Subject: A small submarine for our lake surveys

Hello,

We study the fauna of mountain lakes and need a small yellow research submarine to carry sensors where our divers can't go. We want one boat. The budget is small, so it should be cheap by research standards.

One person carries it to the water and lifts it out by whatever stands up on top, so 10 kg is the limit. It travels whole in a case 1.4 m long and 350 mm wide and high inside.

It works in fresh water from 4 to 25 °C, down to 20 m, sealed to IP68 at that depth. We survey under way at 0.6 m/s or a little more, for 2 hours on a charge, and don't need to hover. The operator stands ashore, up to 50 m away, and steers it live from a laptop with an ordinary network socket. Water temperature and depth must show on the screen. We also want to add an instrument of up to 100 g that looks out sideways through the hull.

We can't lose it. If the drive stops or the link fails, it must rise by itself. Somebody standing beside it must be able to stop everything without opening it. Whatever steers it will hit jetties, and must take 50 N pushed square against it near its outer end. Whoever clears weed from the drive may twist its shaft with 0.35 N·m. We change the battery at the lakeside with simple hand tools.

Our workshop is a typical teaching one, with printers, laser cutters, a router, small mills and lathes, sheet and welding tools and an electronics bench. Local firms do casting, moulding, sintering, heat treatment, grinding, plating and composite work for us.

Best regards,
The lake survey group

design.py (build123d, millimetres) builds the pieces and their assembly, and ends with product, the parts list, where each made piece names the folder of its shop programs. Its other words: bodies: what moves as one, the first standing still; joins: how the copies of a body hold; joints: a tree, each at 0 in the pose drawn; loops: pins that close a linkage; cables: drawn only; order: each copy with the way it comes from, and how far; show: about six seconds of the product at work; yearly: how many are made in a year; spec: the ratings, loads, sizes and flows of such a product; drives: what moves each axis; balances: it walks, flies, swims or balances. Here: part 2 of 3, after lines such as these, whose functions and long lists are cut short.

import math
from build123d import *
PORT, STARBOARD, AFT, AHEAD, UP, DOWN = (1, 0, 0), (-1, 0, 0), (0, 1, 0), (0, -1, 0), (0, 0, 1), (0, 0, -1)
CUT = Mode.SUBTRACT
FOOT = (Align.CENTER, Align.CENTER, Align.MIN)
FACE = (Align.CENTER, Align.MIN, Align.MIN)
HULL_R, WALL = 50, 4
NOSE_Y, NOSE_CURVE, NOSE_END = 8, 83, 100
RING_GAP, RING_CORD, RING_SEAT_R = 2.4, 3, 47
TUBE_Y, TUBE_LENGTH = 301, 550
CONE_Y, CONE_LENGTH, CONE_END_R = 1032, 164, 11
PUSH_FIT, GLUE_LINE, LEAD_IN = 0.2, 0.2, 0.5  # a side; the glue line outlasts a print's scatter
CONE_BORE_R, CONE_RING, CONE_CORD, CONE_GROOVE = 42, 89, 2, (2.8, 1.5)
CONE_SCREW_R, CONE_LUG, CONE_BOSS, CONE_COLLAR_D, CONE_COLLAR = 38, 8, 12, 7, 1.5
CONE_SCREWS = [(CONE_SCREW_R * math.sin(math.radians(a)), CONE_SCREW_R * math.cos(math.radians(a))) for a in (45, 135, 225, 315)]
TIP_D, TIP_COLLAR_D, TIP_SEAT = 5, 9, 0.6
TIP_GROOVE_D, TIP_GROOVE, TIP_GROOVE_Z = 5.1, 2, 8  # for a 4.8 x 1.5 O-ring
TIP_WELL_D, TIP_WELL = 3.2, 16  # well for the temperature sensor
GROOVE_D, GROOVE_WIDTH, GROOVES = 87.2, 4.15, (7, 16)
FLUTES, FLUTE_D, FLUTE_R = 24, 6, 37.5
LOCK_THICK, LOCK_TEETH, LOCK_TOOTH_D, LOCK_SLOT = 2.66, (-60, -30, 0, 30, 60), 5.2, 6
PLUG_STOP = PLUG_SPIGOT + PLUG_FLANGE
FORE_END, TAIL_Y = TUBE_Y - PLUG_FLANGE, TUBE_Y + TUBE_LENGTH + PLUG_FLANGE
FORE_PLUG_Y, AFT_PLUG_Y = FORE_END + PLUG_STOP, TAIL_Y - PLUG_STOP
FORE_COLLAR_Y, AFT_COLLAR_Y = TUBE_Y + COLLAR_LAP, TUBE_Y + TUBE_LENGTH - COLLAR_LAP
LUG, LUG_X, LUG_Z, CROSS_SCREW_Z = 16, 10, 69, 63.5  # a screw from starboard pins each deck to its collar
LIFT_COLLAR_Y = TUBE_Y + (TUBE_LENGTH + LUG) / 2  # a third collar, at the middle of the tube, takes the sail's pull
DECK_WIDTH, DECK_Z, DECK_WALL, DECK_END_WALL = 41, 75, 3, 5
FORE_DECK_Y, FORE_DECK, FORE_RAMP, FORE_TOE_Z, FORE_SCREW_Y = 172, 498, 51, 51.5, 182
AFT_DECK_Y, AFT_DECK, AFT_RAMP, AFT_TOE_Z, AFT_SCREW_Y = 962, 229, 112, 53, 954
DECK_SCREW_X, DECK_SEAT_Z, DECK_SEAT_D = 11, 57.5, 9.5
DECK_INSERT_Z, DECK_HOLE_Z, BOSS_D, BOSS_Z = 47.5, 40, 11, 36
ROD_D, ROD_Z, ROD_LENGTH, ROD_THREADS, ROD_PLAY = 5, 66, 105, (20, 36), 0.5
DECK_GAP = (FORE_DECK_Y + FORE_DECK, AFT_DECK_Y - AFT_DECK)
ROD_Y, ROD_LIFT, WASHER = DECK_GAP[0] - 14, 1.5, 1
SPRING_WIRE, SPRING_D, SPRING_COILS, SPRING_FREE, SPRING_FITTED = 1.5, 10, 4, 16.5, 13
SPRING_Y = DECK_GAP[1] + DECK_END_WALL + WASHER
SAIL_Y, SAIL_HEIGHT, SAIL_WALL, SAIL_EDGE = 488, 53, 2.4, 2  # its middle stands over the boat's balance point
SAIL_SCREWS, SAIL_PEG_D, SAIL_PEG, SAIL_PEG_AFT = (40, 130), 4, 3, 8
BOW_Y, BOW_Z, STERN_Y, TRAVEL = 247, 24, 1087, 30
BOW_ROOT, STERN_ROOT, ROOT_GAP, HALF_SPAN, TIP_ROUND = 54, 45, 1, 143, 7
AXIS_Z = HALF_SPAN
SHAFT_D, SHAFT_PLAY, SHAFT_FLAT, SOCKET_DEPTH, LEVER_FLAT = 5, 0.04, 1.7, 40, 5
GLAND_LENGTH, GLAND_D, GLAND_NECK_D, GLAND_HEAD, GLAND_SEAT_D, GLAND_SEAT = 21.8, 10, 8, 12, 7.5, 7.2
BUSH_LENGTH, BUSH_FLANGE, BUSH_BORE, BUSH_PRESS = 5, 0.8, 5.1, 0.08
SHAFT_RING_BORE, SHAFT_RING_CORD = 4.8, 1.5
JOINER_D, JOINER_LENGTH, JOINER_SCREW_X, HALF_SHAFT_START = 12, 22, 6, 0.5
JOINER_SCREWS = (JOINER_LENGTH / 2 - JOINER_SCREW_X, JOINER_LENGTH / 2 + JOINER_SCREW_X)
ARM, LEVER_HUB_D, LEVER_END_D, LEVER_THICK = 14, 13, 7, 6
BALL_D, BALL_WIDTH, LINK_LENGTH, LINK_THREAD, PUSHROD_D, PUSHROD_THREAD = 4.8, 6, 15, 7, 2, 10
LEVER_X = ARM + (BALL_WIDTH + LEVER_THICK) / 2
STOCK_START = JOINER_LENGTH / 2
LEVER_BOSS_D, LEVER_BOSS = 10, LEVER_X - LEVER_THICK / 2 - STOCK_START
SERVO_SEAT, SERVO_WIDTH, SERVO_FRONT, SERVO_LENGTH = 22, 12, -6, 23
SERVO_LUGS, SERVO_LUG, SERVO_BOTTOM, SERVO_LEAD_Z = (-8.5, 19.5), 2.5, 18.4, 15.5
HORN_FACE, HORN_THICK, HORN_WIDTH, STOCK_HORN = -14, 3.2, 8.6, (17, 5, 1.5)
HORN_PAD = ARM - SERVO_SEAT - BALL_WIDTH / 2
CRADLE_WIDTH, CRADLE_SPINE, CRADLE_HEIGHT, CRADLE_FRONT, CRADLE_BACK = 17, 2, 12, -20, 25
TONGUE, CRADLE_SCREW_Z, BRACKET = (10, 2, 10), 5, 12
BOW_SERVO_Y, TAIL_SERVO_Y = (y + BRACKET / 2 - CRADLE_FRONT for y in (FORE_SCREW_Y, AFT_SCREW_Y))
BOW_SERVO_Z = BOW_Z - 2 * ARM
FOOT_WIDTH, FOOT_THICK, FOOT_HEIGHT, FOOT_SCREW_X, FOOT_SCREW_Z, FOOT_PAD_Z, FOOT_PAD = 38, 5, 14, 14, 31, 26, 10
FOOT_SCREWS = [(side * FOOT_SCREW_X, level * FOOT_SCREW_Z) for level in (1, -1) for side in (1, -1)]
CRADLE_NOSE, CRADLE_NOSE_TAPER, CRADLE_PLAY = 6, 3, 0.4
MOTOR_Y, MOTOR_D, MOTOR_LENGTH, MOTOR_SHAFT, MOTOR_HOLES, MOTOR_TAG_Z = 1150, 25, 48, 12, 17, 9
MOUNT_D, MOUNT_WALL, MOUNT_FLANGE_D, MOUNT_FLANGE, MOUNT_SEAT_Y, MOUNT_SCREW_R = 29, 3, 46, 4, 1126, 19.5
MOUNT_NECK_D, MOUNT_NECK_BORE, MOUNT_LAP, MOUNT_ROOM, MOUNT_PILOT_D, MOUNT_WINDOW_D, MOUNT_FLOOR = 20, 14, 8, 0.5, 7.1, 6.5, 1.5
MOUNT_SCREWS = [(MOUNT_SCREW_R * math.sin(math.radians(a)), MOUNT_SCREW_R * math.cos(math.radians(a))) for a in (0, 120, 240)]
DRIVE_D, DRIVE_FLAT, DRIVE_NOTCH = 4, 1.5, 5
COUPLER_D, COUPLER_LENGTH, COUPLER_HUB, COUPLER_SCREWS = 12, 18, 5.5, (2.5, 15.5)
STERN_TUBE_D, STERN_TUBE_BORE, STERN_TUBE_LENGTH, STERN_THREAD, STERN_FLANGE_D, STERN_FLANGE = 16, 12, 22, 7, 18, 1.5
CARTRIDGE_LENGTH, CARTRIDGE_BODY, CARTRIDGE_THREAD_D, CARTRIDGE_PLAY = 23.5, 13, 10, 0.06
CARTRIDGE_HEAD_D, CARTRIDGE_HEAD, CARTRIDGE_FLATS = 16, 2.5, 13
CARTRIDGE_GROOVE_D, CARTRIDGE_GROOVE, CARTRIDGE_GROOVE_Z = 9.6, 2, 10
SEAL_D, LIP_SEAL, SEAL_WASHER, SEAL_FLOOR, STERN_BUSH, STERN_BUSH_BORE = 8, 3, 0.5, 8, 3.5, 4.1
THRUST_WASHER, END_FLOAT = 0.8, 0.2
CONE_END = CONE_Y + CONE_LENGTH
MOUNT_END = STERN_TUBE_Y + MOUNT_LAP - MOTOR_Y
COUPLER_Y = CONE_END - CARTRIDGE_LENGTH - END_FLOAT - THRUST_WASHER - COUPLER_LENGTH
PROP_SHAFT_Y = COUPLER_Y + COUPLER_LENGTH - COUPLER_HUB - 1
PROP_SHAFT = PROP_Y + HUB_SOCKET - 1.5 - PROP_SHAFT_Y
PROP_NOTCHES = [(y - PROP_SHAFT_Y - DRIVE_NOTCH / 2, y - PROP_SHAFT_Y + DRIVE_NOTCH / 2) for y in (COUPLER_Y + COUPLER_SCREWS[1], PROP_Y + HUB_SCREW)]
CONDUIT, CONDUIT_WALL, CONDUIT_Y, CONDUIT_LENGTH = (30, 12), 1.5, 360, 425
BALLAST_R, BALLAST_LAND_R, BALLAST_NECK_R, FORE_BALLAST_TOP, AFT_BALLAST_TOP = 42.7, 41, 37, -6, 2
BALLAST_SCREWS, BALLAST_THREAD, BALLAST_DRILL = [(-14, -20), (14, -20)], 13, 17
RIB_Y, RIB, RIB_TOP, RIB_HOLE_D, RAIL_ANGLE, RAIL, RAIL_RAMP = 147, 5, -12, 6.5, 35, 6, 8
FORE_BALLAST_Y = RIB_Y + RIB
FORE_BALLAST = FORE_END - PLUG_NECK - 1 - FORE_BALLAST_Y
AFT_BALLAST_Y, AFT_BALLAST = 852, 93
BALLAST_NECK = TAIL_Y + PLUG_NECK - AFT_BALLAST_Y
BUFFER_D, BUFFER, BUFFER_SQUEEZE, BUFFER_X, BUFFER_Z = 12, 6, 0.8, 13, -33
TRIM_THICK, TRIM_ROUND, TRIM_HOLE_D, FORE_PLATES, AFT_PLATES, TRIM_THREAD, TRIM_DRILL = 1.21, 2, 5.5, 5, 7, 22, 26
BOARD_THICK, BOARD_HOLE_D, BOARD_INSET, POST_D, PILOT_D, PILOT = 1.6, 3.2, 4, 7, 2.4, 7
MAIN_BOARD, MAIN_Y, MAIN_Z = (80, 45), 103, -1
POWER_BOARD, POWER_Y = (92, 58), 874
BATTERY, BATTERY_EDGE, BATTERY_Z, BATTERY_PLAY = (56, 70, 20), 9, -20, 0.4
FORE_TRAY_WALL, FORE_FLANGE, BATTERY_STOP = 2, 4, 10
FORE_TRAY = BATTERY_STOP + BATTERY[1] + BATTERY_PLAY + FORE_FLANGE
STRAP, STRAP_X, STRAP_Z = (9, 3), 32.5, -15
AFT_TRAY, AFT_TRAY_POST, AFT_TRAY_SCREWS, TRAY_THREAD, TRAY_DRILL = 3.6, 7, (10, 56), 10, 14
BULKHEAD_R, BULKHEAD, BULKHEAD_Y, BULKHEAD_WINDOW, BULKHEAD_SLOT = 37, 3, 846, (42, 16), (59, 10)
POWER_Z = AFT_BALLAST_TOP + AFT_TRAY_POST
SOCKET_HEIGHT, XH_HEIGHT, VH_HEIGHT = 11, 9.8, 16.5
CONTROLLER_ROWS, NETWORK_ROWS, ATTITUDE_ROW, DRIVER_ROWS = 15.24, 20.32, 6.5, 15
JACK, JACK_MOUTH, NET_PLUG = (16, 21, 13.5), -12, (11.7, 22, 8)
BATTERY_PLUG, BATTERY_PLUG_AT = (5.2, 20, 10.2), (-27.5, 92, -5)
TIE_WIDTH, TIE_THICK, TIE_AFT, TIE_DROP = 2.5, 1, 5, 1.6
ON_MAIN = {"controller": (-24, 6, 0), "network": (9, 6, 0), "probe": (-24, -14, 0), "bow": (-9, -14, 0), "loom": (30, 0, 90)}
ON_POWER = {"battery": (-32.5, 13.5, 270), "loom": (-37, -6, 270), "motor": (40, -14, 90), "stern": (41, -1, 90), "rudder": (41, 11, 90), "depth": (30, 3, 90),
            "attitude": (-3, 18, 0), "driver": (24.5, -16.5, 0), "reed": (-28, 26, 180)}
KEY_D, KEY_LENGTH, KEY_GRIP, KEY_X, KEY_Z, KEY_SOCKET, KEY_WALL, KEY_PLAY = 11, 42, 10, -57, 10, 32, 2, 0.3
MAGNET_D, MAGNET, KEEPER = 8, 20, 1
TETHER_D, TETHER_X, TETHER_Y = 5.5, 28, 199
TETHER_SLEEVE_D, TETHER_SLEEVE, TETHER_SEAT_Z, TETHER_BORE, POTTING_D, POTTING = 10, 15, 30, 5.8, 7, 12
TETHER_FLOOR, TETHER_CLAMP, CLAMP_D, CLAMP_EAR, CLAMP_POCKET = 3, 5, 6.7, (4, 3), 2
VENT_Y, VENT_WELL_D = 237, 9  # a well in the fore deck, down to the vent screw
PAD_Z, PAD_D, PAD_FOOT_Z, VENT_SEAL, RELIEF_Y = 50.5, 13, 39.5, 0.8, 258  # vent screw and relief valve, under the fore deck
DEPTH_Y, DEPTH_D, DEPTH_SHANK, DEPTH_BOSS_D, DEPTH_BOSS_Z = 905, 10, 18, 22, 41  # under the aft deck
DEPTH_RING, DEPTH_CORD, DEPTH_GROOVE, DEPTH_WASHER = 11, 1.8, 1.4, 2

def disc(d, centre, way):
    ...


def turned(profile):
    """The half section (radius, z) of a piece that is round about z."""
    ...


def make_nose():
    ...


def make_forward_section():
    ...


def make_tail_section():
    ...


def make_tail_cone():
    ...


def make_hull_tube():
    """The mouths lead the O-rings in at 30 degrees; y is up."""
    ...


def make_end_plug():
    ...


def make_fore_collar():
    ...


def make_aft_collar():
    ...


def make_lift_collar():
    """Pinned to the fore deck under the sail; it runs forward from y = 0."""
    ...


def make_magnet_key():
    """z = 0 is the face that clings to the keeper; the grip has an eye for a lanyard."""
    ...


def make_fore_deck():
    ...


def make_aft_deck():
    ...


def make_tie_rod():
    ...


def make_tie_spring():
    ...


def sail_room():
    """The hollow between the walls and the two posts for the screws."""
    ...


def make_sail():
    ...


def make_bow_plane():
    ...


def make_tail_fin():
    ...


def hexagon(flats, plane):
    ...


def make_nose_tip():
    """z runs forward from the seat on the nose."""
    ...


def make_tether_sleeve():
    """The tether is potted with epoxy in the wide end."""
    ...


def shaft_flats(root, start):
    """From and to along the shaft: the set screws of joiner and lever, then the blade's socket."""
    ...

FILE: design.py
def control_shaft(root, start):
    """z = 0 is the middle of the hull. Each blade has a shaft of its own, and draws out with it once the set screws are loose."""
    with BuildPart() as part:
        extrude(disc(SHAFT_D - SHAFT_PLAY, (0, 0, start), UP), root + ROOT_GAP + SOCKET_DEPTH - start)
        chamfer(part.edges().filter_by(GeomType.CIRCLE), LEAD_IN)
        for low, high in shaft_flats(root, start):
            with Locations((0, -SHAFT_FLAT - SHAFT_D, low)):
                Box(SHAFT_D, SHAFT_D, high - low, align=FACE, mode=CUT)
    return part.part


def make_bow_shaft():
    return control_shaft(BOW_ROOT, HALF_SHAFT_START)


def make_stern_shaft():
    return control_shaft(STERN_ROOT, HALF_SHAFT_START)


def make_rudder_stock():
    return control_shaft(STERN_ROOT, STOCK_START)


def make_plane_joiner():
    with BuildPart() as part:
        Cylinder(JOINER_D / 2, JOINER_LENGTH, align=FOOT)
        Cylinder(SHAFT_D / 2, JOINER_LENGTH, align=FOOT, mode=CUT)
        chamfer(part.edges().filter_by(GeomType.CIRCLE), 0.3)
        for z in JOINER_SCREWS:
            extrude(disc(3, (0, 0, z), AFT), JOINER_D, mode=CUT)
    return part.part


def make_shaft_gland():
    """z = 0 is the outer face; the recess takes a 4.8 x 1.5 O-ring and the bush."""
    with BuildPart() as part:
        revolve(turned([(GLAND_SEAT_D / 2 + 0.3, 0), (GLAND_D / 2, 0), (GLAND_D / 2, -GLAND_HEAD), (GLAND_NECK_D / 2, -GLAND_HEAD),
                        (GLAND_NECK_D / 2, LEAD_IN - GLAND_LENGTH), (GLAND_NECK_D / 2 - LEAD_IN, -GLAND_LENGTH), (SHAFT_D / 2, -GLAND_LENGTH),
                        (SHAFT_D / 2, -GLAND_SEAT), (GLAND_SEAT_D / 2, -GLAND_SEAT), (GLAND_SEAT_D / 2, -LEAD_IN)]))
    return part.part


def flanged_bush(bore, d, length, flange_d, flange):
    with BuildPart() as part:
        revolve(turned([(bore / 2 + 0.3, flange), (flange_d / 2, flange), (flange_d / 2, 0), (d / 2, 0), (d / 2, LEAD_IN - length), (d / 2 - 0.3, -length),
                        (bore / 2, -length), (bore / 2, flange - 0.3)]))
    return part.part


def make_gland_bush():
    return flanged_bush(BUSH_BORE, GLAND_SEAT_D + BUSH_PRESS, BUSH_LENGTH, GLAND_D, BUSH_FLANGE)


def lever_flank():
    """Where the straight flank leaves the hub and meets the end."""
    lean = math.asin((LEVER_HUB_D - LEVER_END_D) / 2 / ARM)
    normal = Vector(math.sin(lean), math.cos(lean))
    return normal * LEVER_HUB_D / 2, Vector(ARM, 0) + normal * LEVER_END_D / 2


def make_lever():
    """Its boss points inboard, along -z."""
    hub, end = lever_flank()
    with BuildPart() as part:
        with BuildSketch():
            with BuildLine():
                Line(hub, end)
                ThreePointArc(end, (ARM + LEVER_END_D / 2, 0), (end.X, -end.Y))
                Line((end.X, -end.Y), (hub.X, -hub.Y))
                ThreePointArc((hub.X, -hub.Y), (-LEVER_HUB_D / 2, 0), hub)
            make_face()
            with Locations((ARM, 0)):
                Circle(1, mode=CUT)
        extrude(amount=LEVER_THICK / 2, both=True)
        extrude(disc(LEVER_BOSS_D, (0, 0, -LEVER_THICK / 2), DOWN), LEVER_BOSS)
        extrude(disc(SHAFT_D, (0, 0, LEVER_THICK / 2), DOWN), LEVER_THICK + LEVER_BOSS, mode=CUT)
        chamfer(part.edges().filter_by(GeomType.CIRCLE).filter_by(lambda e: abs(e.radius - SHAFT_D / 2) < 0.01), 0.3)
        extrude(disc(3, (0, 0, 0), AHEAD), LEVER_HUB_D, mode=CUT)
    return part.part


def pushrod_length(centres):
    return centres - 2 * (LINK_LENGTH - LINK_THREAD)


def pushrod(centres):
    with BuildPart() as part:
        Cylinder(PUSHROD_D / 2, pushrod_length(centres), align=FOOT)
    return part.part


def make_bow_pushrod():
    return pushrod(BOW_Y - BOW_SERVO_Y)


def make_tail_pushrod():
    return pushrod(STERN_Y - TAIL_SERVO_Y)


def cradle_frame(front, back):
    """Open toward -x: the servo slides in from the side with its lead on, and its lugs close the frame."""
    side, low, high = -CRADLE_WIDTH / 2, SERVO_FRONT - PUSH_FIT, SERVO_FRONT + SERVO_LENGTH + PUSH_FIT
    floor = SERVO_WIDTH / 2 + PUSH_FIT
    with BuildPart() as part:
        with BuildSketch():
            with Locations((side, front)):
                Rectangle(CRADLE_WIDTH + CRADLE_SPINE, back - front, align=Align.MIN)
            Polygon((side, low - 1), (side + 1, low), (floor, low), (floor, high), (side + 1, high), (side, high + 1), align=None, mode=CUT)
            with Locations(*[(0, y) for y in SERVO_LUGS]):
                Circle(1.85 / 2, mode=CUT)
        extrude(amount=CRADLE_HEIGHT)
    return part.part


def make_servo_cradle():
    with BuildPart() as part:
        add(cradle_frame(CRADLE_FRONT, CRADLE_BACK))
        with Locations((0, CRADLE_FRONT - TONGUE[1], 0)):
            Box(*TONGUE, align=FACE)
        chamfer(part.faces().sort_by(Axis.Y)[0].edges().filter_by(Axis.Z), LEAD_IN)
        extrude(disc(4, (0, CRADLE_FRONT - TONGUE[1], CRADLE_SCREW_Z), AFT), 8, mode=CUT)
    return part.part


def make_tail_cradle():
    """Its foot is screwed to the cone, and its tapered nose finds the bracket by itself."""
    front, sole = CRADLE_FRONT + 1, CONE_Y - TAIL_SERVO_Y
    with BuildPart() as part:
        add(cradle_frame(front, sole))
        with Locations((0, front - CRADLE_NOSE, 0)):
            Box(TONGUE[0], CRADLE_NOSE, TONGUE[2], align=FACE)
        chamfer(part.faces().sort_by(Axis.Y)[0].edges().sort_by(Axis.Z)[1:], CRADLE_NOSE_TAPER)
        with Locations((0, sole - FOOT_THICK, 0)):
            Box(FOOT_WIDTH, FOOT_THICK, FOOT_HEIGHT, align=FACE)
        with Locations((0, sole, 0)):
            Box(*TONGUE, align=FACE)
        chamfer(part.faces().sort_by(Axis.Y)[-1].edges().filter_by(Axis.Z), LEAD_IN)
        for side in (1, -1):
            extrude(disc(3.4, (side * FOOT_SCREW_X, sole, FOOT_SCREW_Z - SERVO_SEAT), AHEAD), FOOT_THICK, mode=CUT)
    return part.part


def make_servo_horn():
    """Fits over the servo's own small horn; z = 0 is the face toward the servo."""
    pad = HORN_PAD - HORN_FACE
    with BuildPart() as part:
        with BuildSketch():
            SlotCenterToCenter(2 * ARM, HORN_WIDTH)
            Circle(2.9 / 2, mode=CUT)
        extrude(amount=-HORN_THICK)
        with BuildSketch():
            SlotOverall(STOCK_HORN[0] + PUSH_FIT, STOCK_HORN[1] + PUSH_FIT)
        extrude(amount=-STOCK_HORN[2], mode=CUT)
        extrude(disc(7, (-ARM, 0, 0), UP), pad)
        extrude(disc(3, (-ARM, 0, pad), DOWN), pad + HORN_THICK, mode=CUT)
    return part.part


def make_motor_mount():
    """z = 0 is the seat of the motor's face. The neck slips over the stern tube, with thermal paste: it lines the two shafts up, and leads the motor's heat out to the water."""
    seat, bore, neck, lap = MOUNT_SEAT_Y - MOTOR_Y, (MOTOR_D + 0.1) / 2, MOUNT_NECK_D / 2, (STERN_TUBE_D + 0.05) / 2
    with BuildPart() as part:
        revolve(turned([(MOUNT_PILOT_D / 2, 0), (MOUNT_PILOT_D / 2, MOUNT_WALL), (MOUNT_NECK_BORE / 2, MOUNT_WALL), (MOUNT_NECK_BORE / 2, MOUNT_END - MOUNT_LAP),
                        (lap, MOUNT_END - MOUNT_LAP), (lap, MOUNT_END - LEAD_IN), (lap + LEAD_IN, MOUNT_END), (neck - LEAD_IN, MOUNT_END), (neck, MOUNT_END - LEAD_IN),
                        (neck, MOUNT_WALL), (MOUNT_D / 2 - LEAD_IN, MOUNT_WALL), (MOUNT_D / 2, MOUNT_WALL - LEAD_IN), (MOUNT_D / 2, seat),
                        (MOUNT_FLANGE_D / 2, seat), (MOUNT_FLANGE_D / 2, seat - MOUNT_FLANGE), (bore + LEAD_IN, seat - MOUNT_FLANGE),
                        (bore, seat - MOUNT_FLANGE + LEAD_IN), (bore, 0)]))
        # Ways for the motor's screws, which also open the neck to the coupler's set screws
        for side in (1, -1):
            with Locations((0, side * MOTOR_HOLES / 2, MOUNT_END)):
                CounterBoreHole(1.7, MOUNT_WINDOW_D / 2, MOUNT_END - MOUNT_FLOOR, MOUNT_END)
        for x, y in MOUNT_SCREWS:
            extrude(disc(3.4, (x, y, seat), DOWN), MOUNT_FLANGE, mode=CUT)
    return part.part


def make_propeller_shaft():
    """The notches take the set screws of coupler and hub, and would keep a slack hub on."""
    with BuildPart() as part:
        Cylinder((DRIVE_D - SHAFT_PLAY) / 2, PROP_SHAFT, align=FOOT)
        chamfer(part.edges().filter_by(GeomType.CIRCLE), 0.4)
        for low, high in PROP_NOTCHES:
            with Locations((0, DRIVE_FLAT, low)):
                Box(DRIVE_D, DRIVE_D, high - low, align=FACE, mode=CUT)
    return part.part


def make_stern_tube():
    """z = 0 is the aft face; the seal cartridge screws into its M10 x 1 thread."""
    r, bore, thread_r, floor = STERN_TUBE_D / 2, STERN_TUBE_BORE / 2, CARTRIDGE_THREAD_D / 2, STERN_THREAD - STERN_TUBE_LENGTH
    with BuildPart() as part:
        revolve(turned([(bore + 0.4, 0), (STERN_FLANGE_D / 2, 0), (STERN_FLANGE_D / 2, -STERN_FLANGE), (r, -STERN_FLANGE), (r, LEAD_IN - STERN_TUBE_LENGTH),
                        (r - LEAD_IN, -STERN_TUBE_LENGTH), (thread_r, -STERN_TUBE_LENGTH), (thread_r, floor), (bore, floor), (bore, -1)]))
    return part.part


def make_seal_cartridge():
    """z = 0 is the seat of its head. It is the shaft's greased journal, carries both lip seals, and unscrews from outside."""
    r, thread_r, seal_r = (STERN_TUBE_BORE - CARTRIDGE_PLAY) / 2, CARTRIDGE_THREAD_D / 2, SEAL_D / 2
    low, high = -CARTRIDGE_GROOVE_Z - CARTRIDGE_GROOVE / 2, CARTRIDGE_GROOVE / 2 - CARTRIDGE_GROOVE_Z
    with BuildPart() as part:
        revolve(turned([(DRIVE_D / 2 + 0.3, -CARTRIDGE_LENGTH), (thread_r - 0.7, -CARTRIDGE_LENGTH), (thread_r, 0.7 - CARTRIDGE_LENGTH), (thread_r, -CARTRIDGE_BODY),
                        (r - 0.3, -CARTRIDGE_BODY), (r, LEAD_IN - CARTRIDGE_BODY), (r, 0), (CARTRIDGE_HEAD_D / 2, 0), (CARTRIDGE_HEAD_D / 2, CARTRIDGE_HEAD),
                        (seal_r + 0.3, CARTRIDGE_HEAD), (seal_r, CARTRIDGE_HEAD - LEAD_IN), (seal_r, -SEAL_FLOOR), (DRIVE_D / 2, -SEAL_FLOOR),
                        (DRIVE_D / 2, 0.3 - CARTRIDGE_LENGTH)]))
        revolve(turned([(CARTRIDGE_GROOVE_D / 2, low), (r, low), (r, high), (CARTRIDGE_GROOVE_D / 2, high)]), mode=CUT)
        with GridLocations(0, CARTRIDGE_FLATS + 4, 1, 2):
            Box(CARTRIDGE_HEAD_D, 4, CARTRIDGE_HEAD, align=FOOT, mode=CUT)
    return part.part


def make_stern_bush():
    return flanged_bush(STERN_BUSH_BORE, SEAL_D + BUSH_PRESS, STERN_BUSH, GLAND_D, BUSH_FLANGE)


def make_conduit():
    """Its back is at y = 0, and the tube closes its open side."""
    width, height = CONDUIT
    with BuildPart() as part:
        Box(width, height, CONDUIT_LENGTH, align=FACE)
        with Locations((0, CONDUIT_WALL)):
            Box(width - 2 * CONDUIT_WALL, height, CONDUIT_LENGTH, align=FACE, mode=CUT)
    return part.part


def bilge(r, top, y):
    """The part of a round section that lies below top."""
    with BuildSketch(Plane.XZ.offset(-y)) as sketch:
        Circle(r)
        with Locations((0, top)):
            Rectangle(2 * r, 2 * r, align=(Align.CENTER, Align.MIN), mode=CUT)
    return sketch.sketch


def tapped_hole(d, pitch, thread, drilled, mouth, way):
    core = (d - pitch) / 2
    with BuildPart() as part:
        revolve(turned([(0, 0), (d / 2, 0), (d / 2, thread), (core, thread), (core, drilled), (0, drilled + 0.6 * core)]))
    return Plane(mouth, z_dir=way).location * part.part


def ballast_blank(top, length):
    """A length of the bilge, with a flat land for each rail."""
    with BuildPart() as part:
        extrude(bilge(BALLAST_R, top, 0), length, dir=AFT)
        with Locations(*[Location((0, 0, 0), (0, 180 + side * RAIL_ANGLE, 0)) * Pos(0, 0, BALLAST_LAND_R) for side in (1, -1)]):
            Box(BALLAST_R, length, BALLAST_R, align=FACE, mode=CUT)
    return part.part


def make_fore_ballast():
    with BuildPart() as part:
        add(ballast_blank(FORE_BALLAST_TOP, FORE_BALLAST))
        add([tapped_hole(5, 0.8, BALLAST_THREAD, BALLAST_DRILL, (x, 0, z), AFT) for x, z in BALLAST_SCREWS], mode=CUT)
        add([tapped_hole(5, 0.8, TRIM_THREAD, TRIM_DRILL, (x, FORE_BALLAST, z), AHEAD) for x, z in BALLAST_SCREWS], mode=CUT)
    return part.part


def make_aft_ballast():
    """Its milled neck lies in the aft plug, and its shoulder on the plug's end."""
    with BuildPart() as part:
        add(ballast_blank(AFT_BALLAST_TOP, AFT_BALLAST))
        with BuildSketch(Plane.XZ):
            Circle(HULL_R)
            Circle(BALLAST_NECK_R, mode=CUT)
        extrude(amount=BALLAST_NECK, dir=AFT, mode=CUT)
        add([tapped_hole(5, 0.8, TRIM_THREAD, TRIM_DRILL, (x, 0, z), AFT) for x, z in BALLAST_SCREWS], mode=CUT)
        add([tapped_hole(4, 0.7, TRAY_THREAD, TRAY_DRILL, (0, y, AFT_BALLAST_TOP), DOWN) for y in AFT_TRAY_SCREWS], mode=CUT)
    return part.part


def plate_outline():
    """It passes through an end plug; y is up."""
    with BuildSketch() as sketch:
        Circle(BALLAST_NECK_R)
        with Locations((0, FORE_BALLAST_TOP)):
            Rectangle(2 * HULL_R, HULL_R, align=(Align.CENTER, Align.MIN), mode=CUT)
        fillet(sketch.vertices(), TRIM_ROUND)
    return sketch.sketch


def make_trim_plate():
    with BuildPart() as part:
        with BuildSketch():
            add(plate_outline())
            with Locations(*BALLAST_SCREWS):
                Circle(TRIM_HOLE_D / 2, mode=CUT)
        extrude(amount=TRIM_THICK)
    return part.part


def lock_plate_outline():
    """Its teeth slide along the plug's flutes, and its slots span one flute's pitch, so that it fits wherever the plug has come to its stop."""
    with BuildSketch() as sketch:
        add(plate_outline())
        with Locations(*[Vector(0, -FLUTE_R).rotate(Axis.Z, angle) for angle in LOCK_TEETH]):
            Circle(LOCK_TOOTH_D / 2)
        for x, y in BALLAST_SCREWS:
            SlotArc(ThreePointArc(*[Vector(x, y).rotate(Axis.Z, k * 180 / FLUTES) for k in (-1, 0, 1)], mode=Mode.PRIVATE), LOCK_SLOT, mode=CUT)
    return sketch.sketch


def make_lock_plate():
    with BuildPart() as part:
        extrude(lock_plate_outline(), LOCK_THICK, dir=UP)
    return part.part


def board_holes(size):
    return [(sx * (size[0] / 2 - BOARD_INSET), sy * (size[1] / 2 - BOARD_INSET)) for sx in (-1, 1) for sy in (-1, 1)]


def board(size):
    with BuildPart() as part:
        with BuildSketch():
            Rectangle(*size)
            with Locations(*board_holes(size)):
                Circle(BOARD_HOLE_D / 2, mode=CUT)
        extrude(amount=BOARD_THICK)
    return part.part


def make_main_board():
    return board(MAIN_BOARD)


def make_power_board():
    with BuildPart() as part:
        add(board(POWER_BOARD))
        # Holes for the heavy pins of the JST VH headers
        with Locations(*[Location((x, y, 0), (0, 0, turn)) for x, y, turn in (ON_POWER["battery"], ON_POWER["motor"])]):
            with GridLocations(3.96, 0, 2, 1):
                Hole(1.7 / 2)
    return part.part


def battery_section(grow, y):
    with BuildSketch(Plane.XZ.offset(-y)) as sketch:
        with Locations((0, BATTERY_Z)):
            RectangleRounded(BATTERY[0] + 2 * grow, BATTERY[2] + 2 * grow, BATTERY_EDGE + grow)
    return sketch.sketch


def make_fore_tray():
    """A tunnel for the battery, with the main board on its roof. It stands out forward from the ballast's rib, at y = 0."""
    roof, (plug_x, plug_y, plug_z) = BATTERY_Z + BATTERY[2] / 2, BATTERY_PLUG_AT
    with BuildPart() as part:
        extrude(battery_section(BATTERY_PLAY + FORE_TRAY_WALL, 0), FORE_TRAY, dir=AHEAD)
        for side in (1, -1):
            extrude(disc(POST_D, (side * STRAP_X, 0, STRAP_Z), AHEAD), FORE_TRAY)
            extrude(disc(PILOT_D, (side * STRAP_X, -FORE_TRAY, STRAP_Z), AFT), PILOT + 1, mode=CUT)
        for y, x in board_holes(MAIN_BOARD):
            extrude(disc(POST_D, (x, MAIN_Y - RIB_Y + y, MAIN_Z), DOWN), MAIN_Z - roof)
            extrude(disc(PILOT_D, (x, MAIN_Y - RIB_Y + y, MAIN_Z), DOWN), PILOT, mode=CUT)
        # Ledge for the battery's plug, with a slot for its tie
        with Locations((plug_x, (plug_y - RIB_Y - BATTERY_PLUG[1] / 2) / 2, plug_z - 4.5)):
            Box(BATTERY_PLUG[0], RIB_Y - plug_y + BATTERY_PLUG[1] / 2, 9)
        with Locations((plug_x, plug_y + TIE_AFT - RIB_Y, plug_z - TIE_DROP - 0.75)):
            Box(BATTERY_PLUG[0], TIE_WIDTH + 0.5, 1.5, mode=CUT)
        extrude(battery_section(BATTERY_PLAY, -FORE_FLANGE), FORE_TRAY, dir=AHEAD, mode=CUT)
        # The stop keeps the battery off the screws' heads
        with Locations((0, -FORE_FLANGE - BATTERY_STOP / 2, BATTERY_Z)):
            Box(6, BATTERY_STOP, BATTERY[2] + FORE_TRAY_WALL)
        for x, z in BALLAST_SCREWS:
            extrude(disc(5.5, (x, 0, z), AHEAD), FORE_FLANGE, mode=CUT)
    return part.part

def make_aft_tray():
    """Lies on the aft ballast, under the whole of the power board. Its bulkhead stands behind the two front plugs, which so lie open to a finger and thumb."""
    front = BULKHEAD_Y - POWER_Y
    with BuildPart() as part:
        with BuildSketch():
            RectangleRounded(POWER_BOARD[1], POWER_BOARD[0], BOARD_INSET)
        extrude(amount=AFT_TRAY)
        with BuildSketch(Plane.XZ.offset(-front)):
            with Locations((0, -AFT_BALLAST_TOP)):
                Circle(BULKHEAD_R)
            Rectangle(2 * HULL_R, HULL_R, align=(Align.CENTER, Align.MIN), mode=Mode.INTERSECT)
            with Locations((0, AFT_TRAY + 1)):
                RectangleRounded(*BULKHEAD_WINDOW, 3, align=(Align.CENTER, Align.MIN), mode=CUT)
                RectangleRounded(*BULKHEAD_SLOT, 1, align=(Align.CENTER, Align.MIN), mode=CUT)
        extrude(amount=BULKHEAD, dir=AFT)
        for y, x in board_holes(POWER_BOARD):
            extrude(disc(POST_D, (x, y, 0), UP), AFT_TRAY_POST)
            extrude(disc(PILOT_D, (x, y, AFT_TRAY_POST), DOWN), PILOT, mode=CUT)
        with Locations(*[(0, AFT_BALLAST_Y + y - POWER_Y, AFT_TRAY) for y in AFT_TRAY_SCREWS]):
            CounterSinkHole(2.25, 4.48, AFT_TRAY, 90)
    return part.part


def make_battery_strap():
    with BuildPart() as part:
        with BuildSketch():
            SlotCenterToCenter(2 * STRAP_X, STRAP[0])
            with GridLocations(2 * STRAP_X, 0, 2, 1):
                Circle(BOARD_HOLE_D / 2, mode=CUT)
        extrude(amount=STRAP[1])
    return part.part


# Bought parts
def make_servo_case():
    middle = SERVO_FRONT + SERVO_LENGTH / 2
    with BuildPart() as part:
        with Locations((0, middle, -6.5)):
            Box(SERVO_WIDTH, SERVO_LENGTH, SERVO_BOTTOM + 6.5, align=FOOT)
        fillet(part.edges().filter_by(Axis.Z), 1)
        with BuildSketch():
            with Locations((0, middle)):
                RectangleRounded(SERVO_WIDTH, 33, 1)
            with Locations(*[(0, y) for y in SERVO_LUGS]):
                Circle(1.15, mode=CUT)
        extrude(amount=-SERVO_LUG)
        with BuildSketch(Plane.XY.offset(-6.5)):
            Circle(5.8)
            with Locations((0, 6)):
                Circle(3)
            Circle(2.45, mode=CUT)
        extrude(amount=-4.5)
    return part.part


def make_servo_output():
    with BuildPart() as part:
        with BuildSketch(Plane.XY.offset(HORN_FACE)):
            SlotOverall(*STOCK_HORN[:2])
        extrude(amount=-STOCK_HORN[2])
        extrude(disc(7, (0, 0, HORN_FACE), UP), 2.9)
        extrude(disc(4.8, (0, 0, HORN_FACE), UP), 7.4)
        extrude(disc(2.5, (0, 0, HORN_FACE - STOCK_HORN[2]), UP), 6.5, mode=CUT)
    return part.part


def make_link_ball():
    with BuildPart() as part:
        Sphere(BALL_D / 2)
        Cylinder(1.6, BALL_WIDTH)
        Cylinder(1.05, BALL_WIDTH, mode=CUT)
    return part.part


def make_link_eye():
    with BuildPart() as part:
        Cylinder(3.8, 3)
        extrude(disc(2.8, (0, 0, 0), PORT), 6)
        extrude(disc(4.4, (5, 0, 0), PORT), LINK_LENGTH - 5)
        Sphere(BALL_D / 2 + 0.02, mode=CUT)
        extrude(disc(PUSHROD_D, (LINK_LENGTH, 0, 0), STARBOARD), LINK_THREAD + 1.5, mode=CUT)
    return part.part


def make_motor_body():
    with BuildPart() as part:
        revolve(turned([(2.03, 2.5), (3.5, 2.5), (3.5, 0), (MOTOR_D / 2, 0), (MOTOR_D / 2, -17), (12.2, -17), (12.2, -MOTOR_LENGTH), (3.2, -MOTOR_LENGTH),
                        (3.2, -MOTOR_LENGTH - 2), (0, -MOTOR_LENGTH - 2), (0, -6.1), (2.03, -6.1)]))
        for side in (1, -1):
            extrude(disc(3, (0, side * MOTOR_HOLES / 2, 0), DOWN), 6, mode=CUT)
            with Locations((0, side * MOTOR_TAG_Z, -MOTOR_LENGTH - 4)):
                Box(2.8, 0.5, 4, align=FOOT)
    return part.part


def make_motor_shaft():
    with BuildPart() as part:
        extrude(disc(DRIVE_D - 0.02, (0, 0, -6), UP), MOTOR_SHAFT + 6)
        with Locations((0, DRIVE_FLAT, 3.5)):
            Box(DRIVE_D, DRIVE_D, MOTOR_SHAFT, align=FACE, mode=CUT)
    return part.part


def make_coupler():
    """The slits of its beam are drawn square to the axis"""
    slits = 6
    with BuildPart() as part:
        Cylinder(COUPLER_D / 2, COUPLER_LENGTH, align=FOOT)
        Cylinder(DRIVE_D / 2, COUPLER_LENGTH, align=FOOT, mode=CUT)
        chamfer(part.edges().filter_by(GeomType.CIRCLE), 0.3)
        for n in range(slits):
            with Locations(Location((0, 0, COUPLER_HUB + (n + 0.5) * (COUPLER_LENGTH - 2 * COUPLER_HUB) / slits), (0, 0, 120 * n))):
                Box(COUPLER_D, COUPLER_D, 0.4, align=(Align.CENTER, Align.MIN, Align.CENTER), mode=CUT)
        for z in COUPLER_SCREWS:
            extrude(disc(3, (0, 0, z), AFT), COUPLER_D, mode=CUT)
    return part.part


def make_lip_seal():
    """Its back is at z = 0, and its short lip faces the water."""
    r, shaft = SEAL_D / 2, DRIVE_D / 2
    with BuildPart() as part:
        revolve(turned([(shaft + 0.1, 0), (r, 0), (r, LIP_SEAL), (r - 0.6, LIP_SEAL), (r - 0.6, 1.2), (shaft + 0.8, 1.2), (shaft + 0.6, 2.6), (shaft - 0.2, 2.3), (shaft + 0.1, 1.2)]))
    return part.part


def make_battery():
    with BuildPart() as part:
        Box(*BATTERY)
        fillet(part.edges().filter_by(Axis.Y), BATTERY_EDGE)
    return part.part


def make_battery_plug():
    with BuildPart() as part:
        Box(*BATTERY_PLUG, align=FOOT)
        chamfer(part.edges().filter_by(Axis.Y).group_by(Axis.Z)[-1], 1.5)
    return part.part


def make_temperature_sensor():
    with BuildPart() as part:
        Cylinder(1.5, TIP_WELL + 2, align=FOOT)
    return part.part


def make_depth_sensor():
    """An M10 bulkhead bolt, with an O-ring's groove under its head."""
    r, groove = DEPTH_D / 2, (DEPTH_RING / 2 - 0.2, DEPTH_RING / 2 + DEPTH_CORD + 0.4)
    with BuildPart() as part:
        revolve(turned([(0, -DEPTH_SHANK), (r - LEAD_IN, -DEPTH_SHANK), (r, LEAD_IN - DEPTH_SHANK), (r, 0), (groove[0], 0), (groove[0], DEPTH_GROOVE), (groove[1], DEPTH_GROOVE),
                        (groove[1], 0), (9, 0), (9, 6), (1.7, 6), (1.7, 4), (0, 4)]))
        with Locations((0, 0, 2)):
            with GridLocations(20, 0, 2, 1):
                Box(4, 18, 4, align=FOOT, mode=CUT)
    return part.part


def make_relief_valve():
    """Its M5 stub points to -z; the poppet between inlet and outlet stays undrawn"""
    with BuildPart() as part:
        extrude(hexagon(10, Plane.XY), 5)
        Cylinder(4.5, 13, align=FOOT)
        revolve(turned([(1, -6), (2, -6), (2.5, -5.5), (2.5, 0), (1, 0)]))
        extrude(disc(3, (0, 0, 13), DOWN), 2, mode=CUT)
    return part.part


def make_ballast_pad():
    with BuildPart() as part:
        extrude(disc(BUFFER_D, (0, 0, 0), DOWN), BUFFER, taper=9)
    return part.part


def make_sail_foam():
    return sail_room()


def make_cable_tie():
    """Drawn tight round the battery's plug and its ledge; z = 0 is the ledge."""
    width, height = BATTERY_PLUG[0], BATTERY_PLUG[2] + TIE_DROP
    with BuildPart() as part:
        with BuildSketch(Plane.XZ):
            with Locations((0, height / 2 - TIE_DROP)):
                RectangleRounded(width + 2 * TIE_THICK, height + 2 * TIE_THICK, TIE_THICK)
                Rectangle(width, height, mode=CUT)
        extrude(amount=TIE_WIDTH / 2, both=True)
        with Locations((0, 0, BATTERY_PLUG[2])):
            Box(4, 4.5, 3.5, align=FOOT)
    return part.part


def make_tether_clamp():
    with BuildPart() as part:
        Cylinder(CLAMP_D / 2, TETHER_CLAMP, align=FOOT)
        with Locations((0, (TETHER_D + CLAMP_EAR[1]) / 2)):
            Box(*CLAMP_EAR, TETHER_CLAMP, align=FOOT)
            Box(2.8, 1.8, TETHER_CLAMP, align=FOOT, mode=CUT)
        Cylinder(TETHER_D / 2, TETHER_CLAMP, align=FOOT, mode=CUT)
    return part.part


def make_controller():
    """XIAO ESP32-C3 on two 7-way sockets, its USB-C socket toward -x."""
    with BuildPart() as part:
        with BuildSketch(Plane.XY.offset(SOCKET_HEIGHT)):
            RectangleRounded(21, 17.8, 2)
        extrude(amount=1.2)
        with GridLocations(0, CONTROLLER_ROWS, 1, 2):
            Box(17.8, 2.5, SOCKET_HEIGHT, align=FOOT)
        with Locations((2.5, 0, SOCKET_HEIGHT)):
            Box(11, 12.5, 3.2, align=FOOT)
        with BuildSketch(Plane.YZ.offset(-12)):
            with Locations((0, SOCKET_HEIGHT + 2.7)):
                SlotOverall(9, 3.2)
                SlotOverall(8.3, 2.5, mode=CUT)
        extrude(amount=7.3)
    return part.part


NET_PLUG_Z = SOCKET_HEIGHT + BOARD_THICK + 2


def make_network_module():
    """W5500 module on two 6-way sockets, its RJ45 jack toward -y."""
    with BuildPart() as part:
        with Locations((0, 0, SOCKET_HEIGHT)):
            Box(23, 25, BOARD_THICK, align=FOOT)
        with GridLocations(NETWORK_ROWS, 0, 2, 1):
            Box(2.5, 15.3, SOCKET_HEIGHT, align=FOOT)
        with Locations((0, JACK_MOUTH, SOCKET_HEIGHT + BOARD_THICK)):
            Box(*JACK, align=FACE)
        with Locations((0, JACK_MOUTH, NET_PLUG_Z - 0.05)):
            Box(NET_PLUG[0] + 0.1, 15, NET_PLUG[2] + 0.1, align=FACE, mode=CUT)
            Box(3.4, 8, NET_PLUG[2] + 2, align=FACE, mode=CUT)
        # Windows of its two lamps, and the spring fingers of its shield
        top = SOCKET_HEIGHT + BOARD_THICK + JACK[2]
        for side in (1, -1):
            with Locations((side * 5.5, JACK_MOUTH, top - 2.4)):
                Box(3, 0.3, 1.6, align=FACE, mode=CUT)
            with Locations((side * 4.5, JACK_MOUTH + 1, top), *[(side * JACK[0] / 2, JACK_MOUTH + 1, top - z) for z in (3, 8)]):
                Box(1.2, 4, 0.6, align=FACE)
    return part.part


def make_network_plug():
    with BuildPart() as part:
        with Locations((0, 15 - NET_PLUG[1], 0)):
            Box(*NET_PLUG, align=FACE)
            Box(3.2, 14, NET_PLUG[2] + 1.6, align=FACE)
    return part.part


def make_attitude_module():
    """GY-521 module on an 8-way header along its +y edge."""
    with BuildPart() as part:
        with Locations((0, 0, 2.5)):
            Box(21, 16, 1.2, align=FOOT)
            Box(4, 4, 2.2, align=FOOT)
        with Locations((0, ATTITUDE_ROW)):
            Box(20.3, 2.5, 2.5, align=FOOT)
    return part.part


def make_motor_driver():
    """DRV8871 module on two rows of pins: the inputs toward -x, supply and motor toward +x."""
    with BuildPart() as part:
        with BuildSketch(Plane.XY.offset(2.5)):
            RectangleRounded(20.4, 24.4, 2.5)
        extrude(amount=BOARD_THICK)
        for side, length in ((-1, 10.2), (1, 13)):
            with Locations((side * DRIVER_ROWS / 2, 0)):
                Box(2.5, length, 2.5, align=FOOT)
        with Locations((0, 0, 2.5 + BOARD_THICK)):
            Box(3.9, 4.9, 1.6, align=FOOT)
        extrude(disc(6.3, (0, 8, 2.5 + BOARD_THICK), UP), 5.5)
    return part.part


def connector(length, width, height):
    """A keyed header with its plug in it."""
    with BuildPart() as part:
        Box(length, width, 0.7 * height, align=FOOT)
        Box(length - 1.6, width - 1.6, height, align=FOOT)
        with Locations((0, 1 - width / 2)):
            with GridLocations(length - 4, 0, 2, 1):
                Box(1, 2, height, align=FOOT)
    return part.part


def make_xh(ways):
    return connector(2.5 * ways + 2.4, 5.75, XH_HEIGHT)


def make_vh():
    return connector(7.9, 8.5, VH_HEIGHT)


def make_side_connector(length, reach, height):
    """A keyed header that lies flat, with its plug in it from -y."""
    with BuildPart() as part:
        with Locations((0, 2 - 0.8 * reach, 0)):
            Box(length, 0.8 * reach, height, align=FACE)
        with Locations((0, -reach, 0.8)):
            Box(length - 1.6, reach, height - 1.6, align=FACE)
            with GridLocations(length - 4, 0, 2, 1):
                Box(1, reach, height - 0.8, align=FACE)
    return part.part


def make_magnet():
    with BuildPart() as part:
        Cylinder(MAGNET_D / 2, MAGNET, align=FOOT)
        chamfer(part.edges().filter_by(GeomType.CIRCLE), 0.2)
    return part.part


def screw(d, length, head):
    """head: its outline from the shank to the top face."""
    with BuildPart() as part:
        revolve(turned([(0, -length), (0.38 * d, -length), (d / 2, 0.12 * d - length), *head, (0, head[-1][1])]))
    return part.part


def socket_screw(d, length, head):
    with BuildPart() as part:
        add(screw(d, length, head))
        with BuildSketch(Plane.XY.offset(head[-1][1])):
            RegularPolygon({2: 1.5, 3: 2.5, 4: 3, 5: 4}[d] / 2 * (1 if head[-1][1] else 0.7), 6, major_radius=False)
        extrude(amount=-0.45 * d, mode=CUT)
    return part.part


def make_cap_screw(d, length):
    r = {2: 3.8, 3: 5.5, 4: 7, 5: 8.5}[d] / 2
    return socket_screw(d, length, [(d / 2, 0), (r, 0), (r, 0.9 * d), (r - 0.1 * d, d)])


def make_countersunk_screw(d, length):
    return socket_screw(d, length, [(d / 2, -0.62 * d), (1.12 * d, 0)])


def make_button_screw(d, length):
    return socket_screw(d, length, [(d / 2, 0), (0.95 * d, 0), (0.95 * d, 0.13 * d), (0.75 * d, 0.38 * d), (0.45 * d, 0.55 * d)])


def make_set_screw(d, length):
    return socket_screw(d, length, [(d / 2, 0)])


def make_pan_screw(d, length):
    r, k = {2.2: (2.1, 1.8), 2.5: (2.5, 2.1), 2.9: (2.75, 2.4), 4: (4, 3.1)}[d]
    with BuildPart() as part:
        add(screw(d, length, [(d / 2, 0), (r, 0), (r, k)]))
        fillet(part.faces().sort_by(Axis.Z)[-1].edges(), 0.55 * k)
        with BuildSketch(Plane.XY.offset(k)):
            Rectangle(d, 0.22 * d)
            Rectangle(0.22 * d, d)
        extrude(amount=-0.6 * k, mode=CUT)
    return part.part


def make_nut(d, flats, height, collar=0):
    with BuildPart() as part:
        extrude(hexagon(flats, Plane.XY), height)
        Cylinder(flats / 2 - 0.2, height + collar, align=FOOT)
        Cylinder(d / 2, height + collar, align=FOOT, mode=CUT)
    return part.part


def make_washer(bore, d, thick):
    with BuildPart() as part:
        revolve(turned([(bore / 2, 0), (d / 2, 0), (d / 2, thick), (bore / 2, thick)]))
    return part.part


def make_insert(d, length):
    with BuildPart() as part:
        revolve(turned([(d / 2, -length), (d / 2 + 0.5, -length), (d / 2 + 0.5, 0), (d / 2, 0)]))
    return part.part


def make_o_ring(bore, cord):
    with BuildPart() as part:
        Torus((bore + cord) / 2, cord / 2)
    return part.part


# Places
def spot(x, y, z):
    return [x, y, z + AXIS_Z]


def station(y, z=0, turn=0):
    """For pieces drawn along y; turn is about the hull's length."""
    return Location(spot(0, y, z), (0, turn, 0))


def facing(way, x, y, z, x_dir=None):
    """For pieces drawn along z, which then points that way."""
    return Plane(spot(x, y, z), x_dir=x_dir, z_dir=way).location


def on_axis(y):
    """z points aft and y up."""
    return facing(AFT, 0, y, 0, STARBOARD)


def out(place, z):
    return place * Location((0, 0, z))


def point(place, x=0, y=0, z=0):
    return [round(v, 3) for v in (place * Location((x, y, z))).position]


def heading(place):
    return [round(v, 3) for v in Plane(place).z_dir]


# Bow port, bow starboard, stern port, stern starboard and rudder, each with z along its span, and its flats toward the nearer opening of the hull
FINS = [station(BOW_Y, BOW_Z, turn) * Rotation(0, 0, 180) for turn in (90, -90)] + [station(STERN_Y, 0, turn) for turn in (90, -90, 180)]
ROOTS = [out(fin, BOW_ROOT if n < 2 else STERN_ROOT) for n, fin in enumerate(FINS)]
# Three linkages on the starboard side, each with equal arms, the planes' on crossed axes and the rudder's on parallel ones: bow planes, stern planes, rudder
CONTROLS = ["bow planes", "stern planes", "rudder"]
SHAFTS = [FINS[1], FINS[3], FINS[4]]
SERVOS = [out(station(BOW_SERVO_Y, BOW_SERVO_Z), SERVO_SEAT), out(station(TAIL_SERVO_Y), SERVO_SEAT), out(station(TAIL_SERVO_Y, 0, 180), SERVO_SEAT)]
HORNS = [servo * Location((0, 0, HORN_FACE), (0, 0, turn)) for servo, turn in zip(SERVOS, (0, 0, 180))]
LEVERS = [Plane(point(shaft, z=LEVER_X), x_dir=arm, z_dir=heading(shaft)).location for shaft, arm in zip(SHAFTS, (DOWN, UP, STARBOARD))]
HORN_BALLS = [Plane(point(horn, -ARM, 0, HORN_PAD - HORN_FACE + BALL_WIDTH / 2), x_dir=AFT, z_dir=heading(horn)).location for horn in HORNS]
LEVER_BALLS = [Plane(Vector(point(lever, ARM)) - Vector(heading(shaft)) * (LEVER_X - ARM), x_dir=AHEAD, z_dir=-Vector(heading(shaft))).location
               for lever, shaft in zip(LEVERS, SHAFTS)]
PUSHRODS = [ball * Location((LINK_LENGTH - LINK_THREAD, 0, 0), (0, 90, 0)) for ball in HORN_BALLS]
FORWARD = Rotation(90, 0, 0)
PLUGS = [facing(AHEAD, 0, FORE_PLUG_Y, 0, PORT), on_axis(AFT_PLUG_Y)]
DECK_SCREWS = [(side * DECK_SCREW_X, y) for y in (FORE_SCREW_Y, AFT_SCREW_Y) for side in (1, -1)]
CROSS_SCREWS = [FORE_COLLAR_Y - LUG / 2, AFT_COLLAR_Y + LUG / 2, LIFT_COLLAR_Y - LUG / 2]
ROD_NUTS = [(AHEAD, DECK_GAP[1] - ROD_LIFT), (AFT, SPRING_Y + SPRING_FITTED + WASHER), (AFT, DECK_GAP[0])]
KEY = facing(AHEAD, KEY_X, AFT_COLLAR_Y + KEY_SOCKET, KEY_Z, PORT)
TIP = facing(AHEAD, 0, NOSE_Y + TIP_SEAT, 0)
STERN = on_axis(CONE_END)
# The face of each ballast that takes the plates, with z out of it and y up, and the number of plates in its stack
TRIMS = [(on_axis(FORE_BALLAST_Y + FORE_BALLAST), FORE_PLATES), (facing(AHEAD, 0, AFT_BALLAST_Y, 0, PORT), AFT_PLATES)]
LOCKS = [out(face, plates * TRIM_THICK) for face, plates in TRIMS]
MAIN = facing(UP, 0, MAIN_Y, MAIN_Z, AFT)
POWER = facing(UP, 0, POWER_Y, POWER_Z, AFT)
SEAT = {(board, name): place * Location((x, y, BOARD_THICK), (0, 0, turn))
        for board, place, parts in (("main", MAIN, ON_MAIN), ("power", POWER, ON_POWER)) for name, (x, y, turn) in parts.items()}
NET_PLUG_AT = SEAT["main", "network"] * Location((0, JACK_MOUTH, NET_PLUG_Z))

if __name__ == "__main__":
    bow_plane, tail_fin, gland, gland_bush, end_plug = make_bow_plane(), make_tail_fin(), make_shaft_gland(), make_gland_bush(), make_end_plug()
    link_nut, lever, horn, tail_pushrod = make_nut(2, 4, 1.6), make_lever(), make_servo_horn(), make_tail_pushrod()
    servo_case, servo_output, link_ball, link_eye = make_servo_case(), make_servo_output(), make_link_ball(), make_link_eye()
    hull_ring, shaft_ring, thrust_washer = make_o_ring(87, RING_CORD), make_o_ring(SHAFT_RING_BORE, SHAFT_RING_CORD), make_washer(4.3, 9, THRUST_WASHER)
    insert_m2, insert_m3, insert_m4, rod_nut, set_screw = make_insert(2, 4), make_insert(3, 5), make_insert(4, 6), make_nut(5, 8, 4.7), make_set_screw(3, 4)
    deck_screw, sail_screw, horn_screw = make_pan_screw(4, 16), make_pan_screw(4, 10), make_pan_screw(2.5, 6)
    lug_screw, board_screw, strap_screw = make_pan_screw(2.2, 9.5), make_pan_screw(2.9, 8), make_pan_screw(2.9, 9.5)
    ball_screw, mount_screw, ballast_screw = make_cap_screw(2, 10), make_cap_screw(3, 10), make_cap_screw(5, 20)
    motor_screw, tray_screw, cross_screw = make_button_screw(3, 6), make_countersunk_screw(4, 12), make_pan_screw(4, 35)
    face_ring, lip_seal = make_o_ring(2 * RING_SEAT_R, RING_CORD), make_lip_seal()
    trim_plate, lock_plate, trim_screw, washer_m5 = make_trim_plate(), make_lock_plate(), make_cap_screw(5, 25), make_washer(5.3, 10, WASHER)
    tail_cradle, ballast_pad = make_tail_cradle(), make_ballast_pad()
    bow_shaft, stern_shaft, joiner = make_bow_shaft(), make_stern_shaft(), make_plane_joiner()
    plug_3, plug_4 = make_xh(3), make_xh(4)
    assembly = Compound(children=[
        station(NOSE_END) * make_forward_section(),  # Forward section-1
        station(NOSE_Y) * make_nose(),  # Nose-1
        TIP * make_nose_tip(),  # Nose tip-1
        out(TIP, -TIP_GROOVE_Z) * shaft_ring,  # Tip O-ring-1
        on_axis(NOSE_END + RING_GAP / 2) * face_ring,  # Nose O-ring-1
        on_axis(TUBE_Y) * make_hull_tube(),  # Hull tube-1
        PLUGS[0] * end_plug,  # Fore plug-1
        PLUGS[1] * end_plug,  # Aft plug-1
        *[out(place, z) * hull_ring for place in PLUGS for z in GROOVES],  # Hull O-ring
        *[out(place, PLUG_STOP - RING_GAP / 2) * face_ring for place in PLUGS],  # Plug O-ring
        station(TAIL_Y) * make_tail_section(),  # Tail section-1
        station(CONE_Y) * make_tail_cone(),  # Tail cone-1
        on_axis(CONE_Y - CONE_GROOVE[1] / 2) * make_o_ring(CONE_RING, CONE_CORD),  # Cone O-ring-1
        *[facing(AHEAD, x, CONE_Y - CONE_LUG, z) * deck_screw for x, z in CONE_SCREWS],  # Cone screw
        station(FORE_COLLAR_Y) * make_fore_collar(),  # Fore collar-1
        station(AFT_COLLAR_Y) * make_aft_collar(),  # Aft collar-1
        station(LIFT_COLLAR_Y) * make_lift_collar(),  # Lift collar-1
        KEY * make_magnet_key(),  # Magnet key-1
        KEY * make_magnet(),  # Magnet-1
        out(KEY, -KEEPER) * make_washer(5.3, 10, KEEPER),  # Keeper-1
        station(FORE_DECK_Y) * make_fore_deck(),  # Fore deck-1
        station(AFT_DECK_Y) * Rotation(0, 0, 180) * make_aft_deck(),  # Aft deck-1
        facing(AFT, 0, ROD_Y, ROD_Z) * make_tie_rod(),  # Tie rod-1
        facing(AFT, 0, SPRING_Y, ROD_Z) * make_tie_spring(),  # Tie spring-1
        *[facing(AFT, 0, y, ROD_Z) * washer_m5 for y in (SPRING_Y - WASHER, SPRING_Y + SPRING_FITTED)],  # Spring washer
        *[facing(way, 0, y, ROD_Z, PORT) * rod_nut for way, y in ROD_NUTS],  # Rod nut
        facing(AHEAD, 0, DECK_GAP[0] - DECK_END_WALL, ROD_Z, UP) * make_nut(5, 8, 4.7, 1.5),  # Lock nut-1
        station(SAIL_Y, DECK_Z) * make_sail(),  # Sail-1
        station(SAIL_Y, DECK_Z) * make_sail_foam(),  # Sail foam-1
        *[facing(UP, x, y, DECK_SEAT_Z) * deck_screw for x, y in DECK_SCREWS],  # Deck screw
        *[facing(STARBOARD, -DECK_WIDTH / 2, y, CROSS_SCREW_Z) * cross_screw for y in CROSS_SCREWS],  # Cross screw
        *[facing(DOWN, 0, SAIL_Y + y, DECK_Z - DECK_WALL) * sail_screw for y in SAIL_SCREWS],  # Sail screw
        *[facing(UP, x, y, DECK_INSERT_Z) * insert_m4 for x, y in DECK_SCREWS],  # Insert M4
        *[facing(DOWN, 0, SAIL_Y + y, DECK_Z) * insert_m4 for y in SAIL_SCREWS],  # Insert M4
        facing(UP, 0, VENT_Y, PAD_Z) * insert_m4,  # Insert M4-7
        *[facing(STARBOARD, DECK_WALL + PUSH_FIT - DECK_WIDTH / 2, y, CROSS_SCREW_Z) * insert_m4 for y in CROSS_SCREWS],  # Insert M4
        *[facing(AHEAD, x, CONE_Y + CONE_COLLAR + PUSH_FIT, z) * insert_m4 for x, z in CONE_SCREWS],  # Insert M4
        facing(UP, 0, VENT_Y, PAD_Z) * make_washer(4, 8, 1),  # Vent washer-1
        facing(UP, 0, VENT_Y, PAD_Z + VENT_SEAL) * make_pan_screw(4, 6),  # Vent screw-1
        facing(UP, 0, RELIEF_Y, PAD_Z) * make_insert(5, 8),  # Insert M5-1
        facing(UP, 0, RELIEF_Y, PAD_Z) * make_washer(5, 9, 1),  # Valve washer-1
        facing(UP, 0, RELIEF_Y, PAD_Z + VENT_SEAL) * make_relief_valve(),  # Relief valve-1
        facing(UP, TETHER_X, TETHER_Y, TETHER_SEAT_Z) * make_tether_sleeve(),  # Tether sleeve-1
        facing(UP, TETHER_X, TETHER_Y, TETHER_SEAT_Z + TETHER_SLEEVE - POTTING) * make_washer(TETHER_D, POTTING_D - 0.05, POTTING),  # Tether potting-1
        facing(DOWN, TETHER_X, TETHER_Y, TETHER_SEAT_Z - TETHER_FLOOR, PORT) * make_tether_clamp(),  # Tether clamp-1
        *[out(root, ROOT_GAP) * bow_plane for root in ROOTS[:2]],  # Bow plane
        *[out(root, ROOT_GAP) * tail_fin for root in ROOTS[2:]],  # Tail fin
        *[root * gland for root in ROOTS],  # Shaft gland
        *[root * gland_bush for root in ROOTS],  # Gland bush
        *[out(root, SHAFT_RING_CORD / 2 - GLAND_SEAT) * shaft_ring for root in ROOTS],  # Shaft O-ring
        *[place * bow_shaft for place in FINS[:2]],  # Bow shaft
        *[place * stern_shaft for place in FINS[2:4]],  # Stern shaft
        *[place * Location((0, 0, -JOINER_LENGTH / 2), (0, 0, 180)) * joiner for place in SHAFTS[:2]],  # Plane joiner
        SHAFTS[2] * make_rudder_stock(),  # Rudder stock-1
        *[place * lever for place in LEVERS],  # Lever
        *[out(place * FORWARD, SHAFT_FLAT + 4) * set_screw for place in LEVERS],  # Set screw
        SERVOS[0] * make_servo_cradle(),  # Servo cradle-1
        *[place * tail_cradle for place in SERVOS[1:]],  # Tail cradle
        *[place * servo_case for place in SERVOS],  # Servo case
        *[place * servo_output for place in SERVOS],  # Servo output
        *[place * horn for place in HORNS],  # Servo horn
        *[place * Location((0, y, -SERVO_LUG), (180, 0, 0)) * lug_screw for place in SERVOS for y in SERVO_LUGS],  # Lug screw
        *[place * Location((0, 0, -HORN_THICK), (180, 0, 0)) * horn_screw for place in HORNS],  # Horn screw
        SERVOS[0] * Location((0, CRADLE_FRONT - TONGUE[1], CRADLE_SCREW_Z)) * FORWARD * insert_m3,  # Insert M3-1
        SERVOS[0] * Location((0, CRADLE_FRONT - BRACKET, CRADLE_SCREW_Z)) * FORWARD * make_cap_screw(3, 16),  # Cradle screw-1
        *[facing(AHEAD, x, CONE_Y, z) * insert_m3 for x, z in FOOT_SCREWS],  # Insert M3
        *[facing(AHEAD, x, CONE_Y - FOOT_THICK, z) * mount_screw for x, z in FOOT_SCREWS],  # Foot screw
        *[out(place, -BALL_WIDTH / 2) * insert_m2 for place in HORN_BALLS],  # Insert M2
        *[place * link_ball for place in HORN_BALLS + LEVER_BALLS],  # Link ball
        *[place * link_eye for place in HORN_BALLS + LEVER_BALLS],  # Link eye
        *[out(place, BALL_WIDTH / 2) * ball_screw for place in HORN_BALLS + LEVER_BALLS],  # Ball screw
        *[place * Location((LINK_LENGTH, 0, 0), (0, 90, 0)) * link_nut for place in HORN_BALLS + LEVER_BALLS],  # Link nut
        PUSHRODS[0] * make_bow_pushrod(),  # Bow pushrod-1
        *[place * tail_pushrod for place in PUSHRODS[1:]],  # Tail pushrod
        on_axis(MOTOR_Y) * make_motor_mount(),  # Motor mount-1
        on_axis(MOTOR_Y) * make_motor_body(),  # Motor body-1
        on_axis(MOTOR_Y) * make_motor_shaft(),  # Motor shaft-1
        *[facing(AFT, 0, MOTOR_Y + MOUNT_FLOOR, side * MOTOR_HOLES / 2) * motor_screw for side in (1, -1)],  # Motor screw
        *[facing(AHEAD, x, MOUNT_SEAT_Y, z) * insert_m3 for x, z in MOUNT_SCREWS],  # Insert M3
        *[facing(AHEAD, x, MOUNT_SEAT_Y - MOUNT_FLANGE, z) * mount_screw for x, z in MOUNT_SCREWS],  # Mount screw
        on_axis(COUPLER_Y) * make_coupler(),  # Coupler-1

        *[facing(UP, 0, COUPLER_Y + y, DRIVE_FLAT + 4) * set_screw for y in COUPLER_SCREWS],  # Set screw
        *[out(out(fin, JOINER_SCREW_X) * FORWARD, SHAFT_FLAT + 4) * set_screw for fin in FINS[:4]],  # Set screw
        on_axis(PROP_SHAFT_Y) * make_propeller_shaft(),  # Propeller shaft-1
        STERN * make_stern_tube(),  # Stern tube-1
